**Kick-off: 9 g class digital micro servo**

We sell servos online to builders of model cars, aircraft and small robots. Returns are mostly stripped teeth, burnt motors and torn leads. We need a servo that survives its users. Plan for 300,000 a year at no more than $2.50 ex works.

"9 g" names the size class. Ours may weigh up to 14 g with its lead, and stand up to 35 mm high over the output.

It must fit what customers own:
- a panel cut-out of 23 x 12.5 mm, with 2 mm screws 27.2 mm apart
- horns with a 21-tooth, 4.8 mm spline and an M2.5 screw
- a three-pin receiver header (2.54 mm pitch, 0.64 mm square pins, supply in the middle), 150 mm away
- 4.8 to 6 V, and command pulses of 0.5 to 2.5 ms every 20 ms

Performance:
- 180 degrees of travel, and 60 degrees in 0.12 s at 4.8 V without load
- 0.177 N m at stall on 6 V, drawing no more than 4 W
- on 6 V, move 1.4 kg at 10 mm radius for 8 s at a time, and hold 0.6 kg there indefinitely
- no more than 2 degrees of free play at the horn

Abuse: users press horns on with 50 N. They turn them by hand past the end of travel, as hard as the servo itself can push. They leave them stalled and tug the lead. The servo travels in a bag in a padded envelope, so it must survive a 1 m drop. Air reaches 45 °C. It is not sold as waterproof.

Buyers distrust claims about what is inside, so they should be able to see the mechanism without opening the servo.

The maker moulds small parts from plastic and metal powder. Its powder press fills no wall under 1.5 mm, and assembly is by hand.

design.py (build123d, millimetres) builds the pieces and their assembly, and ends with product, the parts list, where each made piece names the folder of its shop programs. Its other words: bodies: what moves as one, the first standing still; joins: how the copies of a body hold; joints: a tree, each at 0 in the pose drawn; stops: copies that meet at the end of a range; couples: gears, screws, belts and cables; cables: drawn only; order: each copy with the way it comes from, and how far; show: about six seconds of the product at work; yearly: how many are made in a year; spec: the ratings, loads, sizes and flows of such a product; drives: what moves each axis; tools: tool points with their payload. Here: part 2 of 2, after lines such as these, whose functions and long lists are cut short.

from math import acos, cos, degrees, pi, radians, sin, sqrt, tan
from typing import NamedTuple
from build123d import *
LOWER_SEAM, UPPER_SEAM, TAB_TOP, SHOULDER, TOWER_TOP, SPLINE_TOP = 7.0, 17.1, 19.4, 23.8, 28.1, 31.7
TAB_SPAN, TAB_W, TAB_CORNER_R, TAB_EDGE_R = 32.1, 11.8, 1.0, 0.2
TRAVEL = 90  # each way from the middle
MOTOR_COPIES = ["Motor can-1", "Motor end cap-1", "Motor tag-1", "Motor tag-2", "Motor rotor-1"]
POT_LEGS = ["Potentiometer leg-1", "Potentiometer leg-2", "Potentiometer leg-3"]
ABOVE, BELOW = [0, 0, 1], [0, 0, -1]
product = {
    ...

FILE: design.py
    "order": [
        {"put": ["Middle case-1"]},
        {"group": "motor", "steps": [{"put": MOTOR_COPIES}, {"put": ["Motor pinion-1"], "from": ABOVE, "travel": 5}]},
        {"put": ["@motor"], "from": BELOW, "travel": 18},
        {"put": ["Potentiometer body-1", "Potentiometer rotor-1", *POT_LEGS], "from": BELOW, "travel": 18},
        {"put": ["Control board-1"], "from": BELOW, "travel": 6},
        # The plug comes with the board, on the lead that is already soldered to it
        {"put": ["Plug housing-1", "Plug contact-1", "Plug contact-2", "Plug contact-3"], "from": ABOVE, "travel": 35},
        {"put": ["Gear pin-1"], "from": ABOVE, "travel": 10},
        {"put": ["First gear-1"], "from": ABOVE, "travel": 12},
        {"put": ["Second gear-1"], "from": ABOVE, "travel": 12},
        {"put": ["Third gear-1"], "from": ABOVE, "travel": 12},
        # Pressed on the bench to the press's depth stop, in a nest that holds the flat toward the lug
        {"group": "output", "steps": [{"put": ["Output gear-1"]}, {"put": ["Sensor shaft-1"], "from": BELOW, "travel": 5}]},
        # The flat slips into the potentiometer before the teeth meet, so the gear is turned until it does, and then to mid-travel
        {"put": ["@output"], "from": ABOVE, "travel": 18},
        {"put": ["Top cover-1"], "from": ABOVE, "travel": 18},
        {"put": ["Bottom cover-1"], "from": BELOW, "travel": 10},
        {"put": ["Case screw-1", "Case screw-2"], "from": BELOW, "travel": 24},
        {"put": ["Side label-1"], "from": [0, -1, 0], "travel": 5},
        {"put": ["Side label-2"], "from": [0, 1, 0], "travel": 5},
        {"put": ["Top label-1"], "from": ABOVE, "travel": 10},
    ],
    "show": [
        {"move": {"output": TRAVEL}, "seconds": 1.5},
        {"move": {"output": -TRAVEL}, "seconds": 2.5},
        {"move": {"output": TRAVEL / 3}, "seconds": 1.3},
        {"move": {"output": 0}, "seconds": 0.7},
    ],
    "spec": {
        "size": [TAB_SPAN, None, SPLINE_TOP],
        "grams": 12,
        "volts": 6,
        "watts": 4,
        # At stall on 6 V, for motor and output alike
        "work": [{"drive": "rotor", "by": "motor", "out": "output", "travel": 2 * TRAVEL, "newtons": 177, "rated": 1.01}],
        "loads": [{"joint": "output", "newton_metres": 0.177}, {"on": "Output gear-1", "newtons": 50, "way": BELOW}],  # stall, and a horn pressed on
        "mates": [["Output gear-1", "M2.5"]],
    },
}
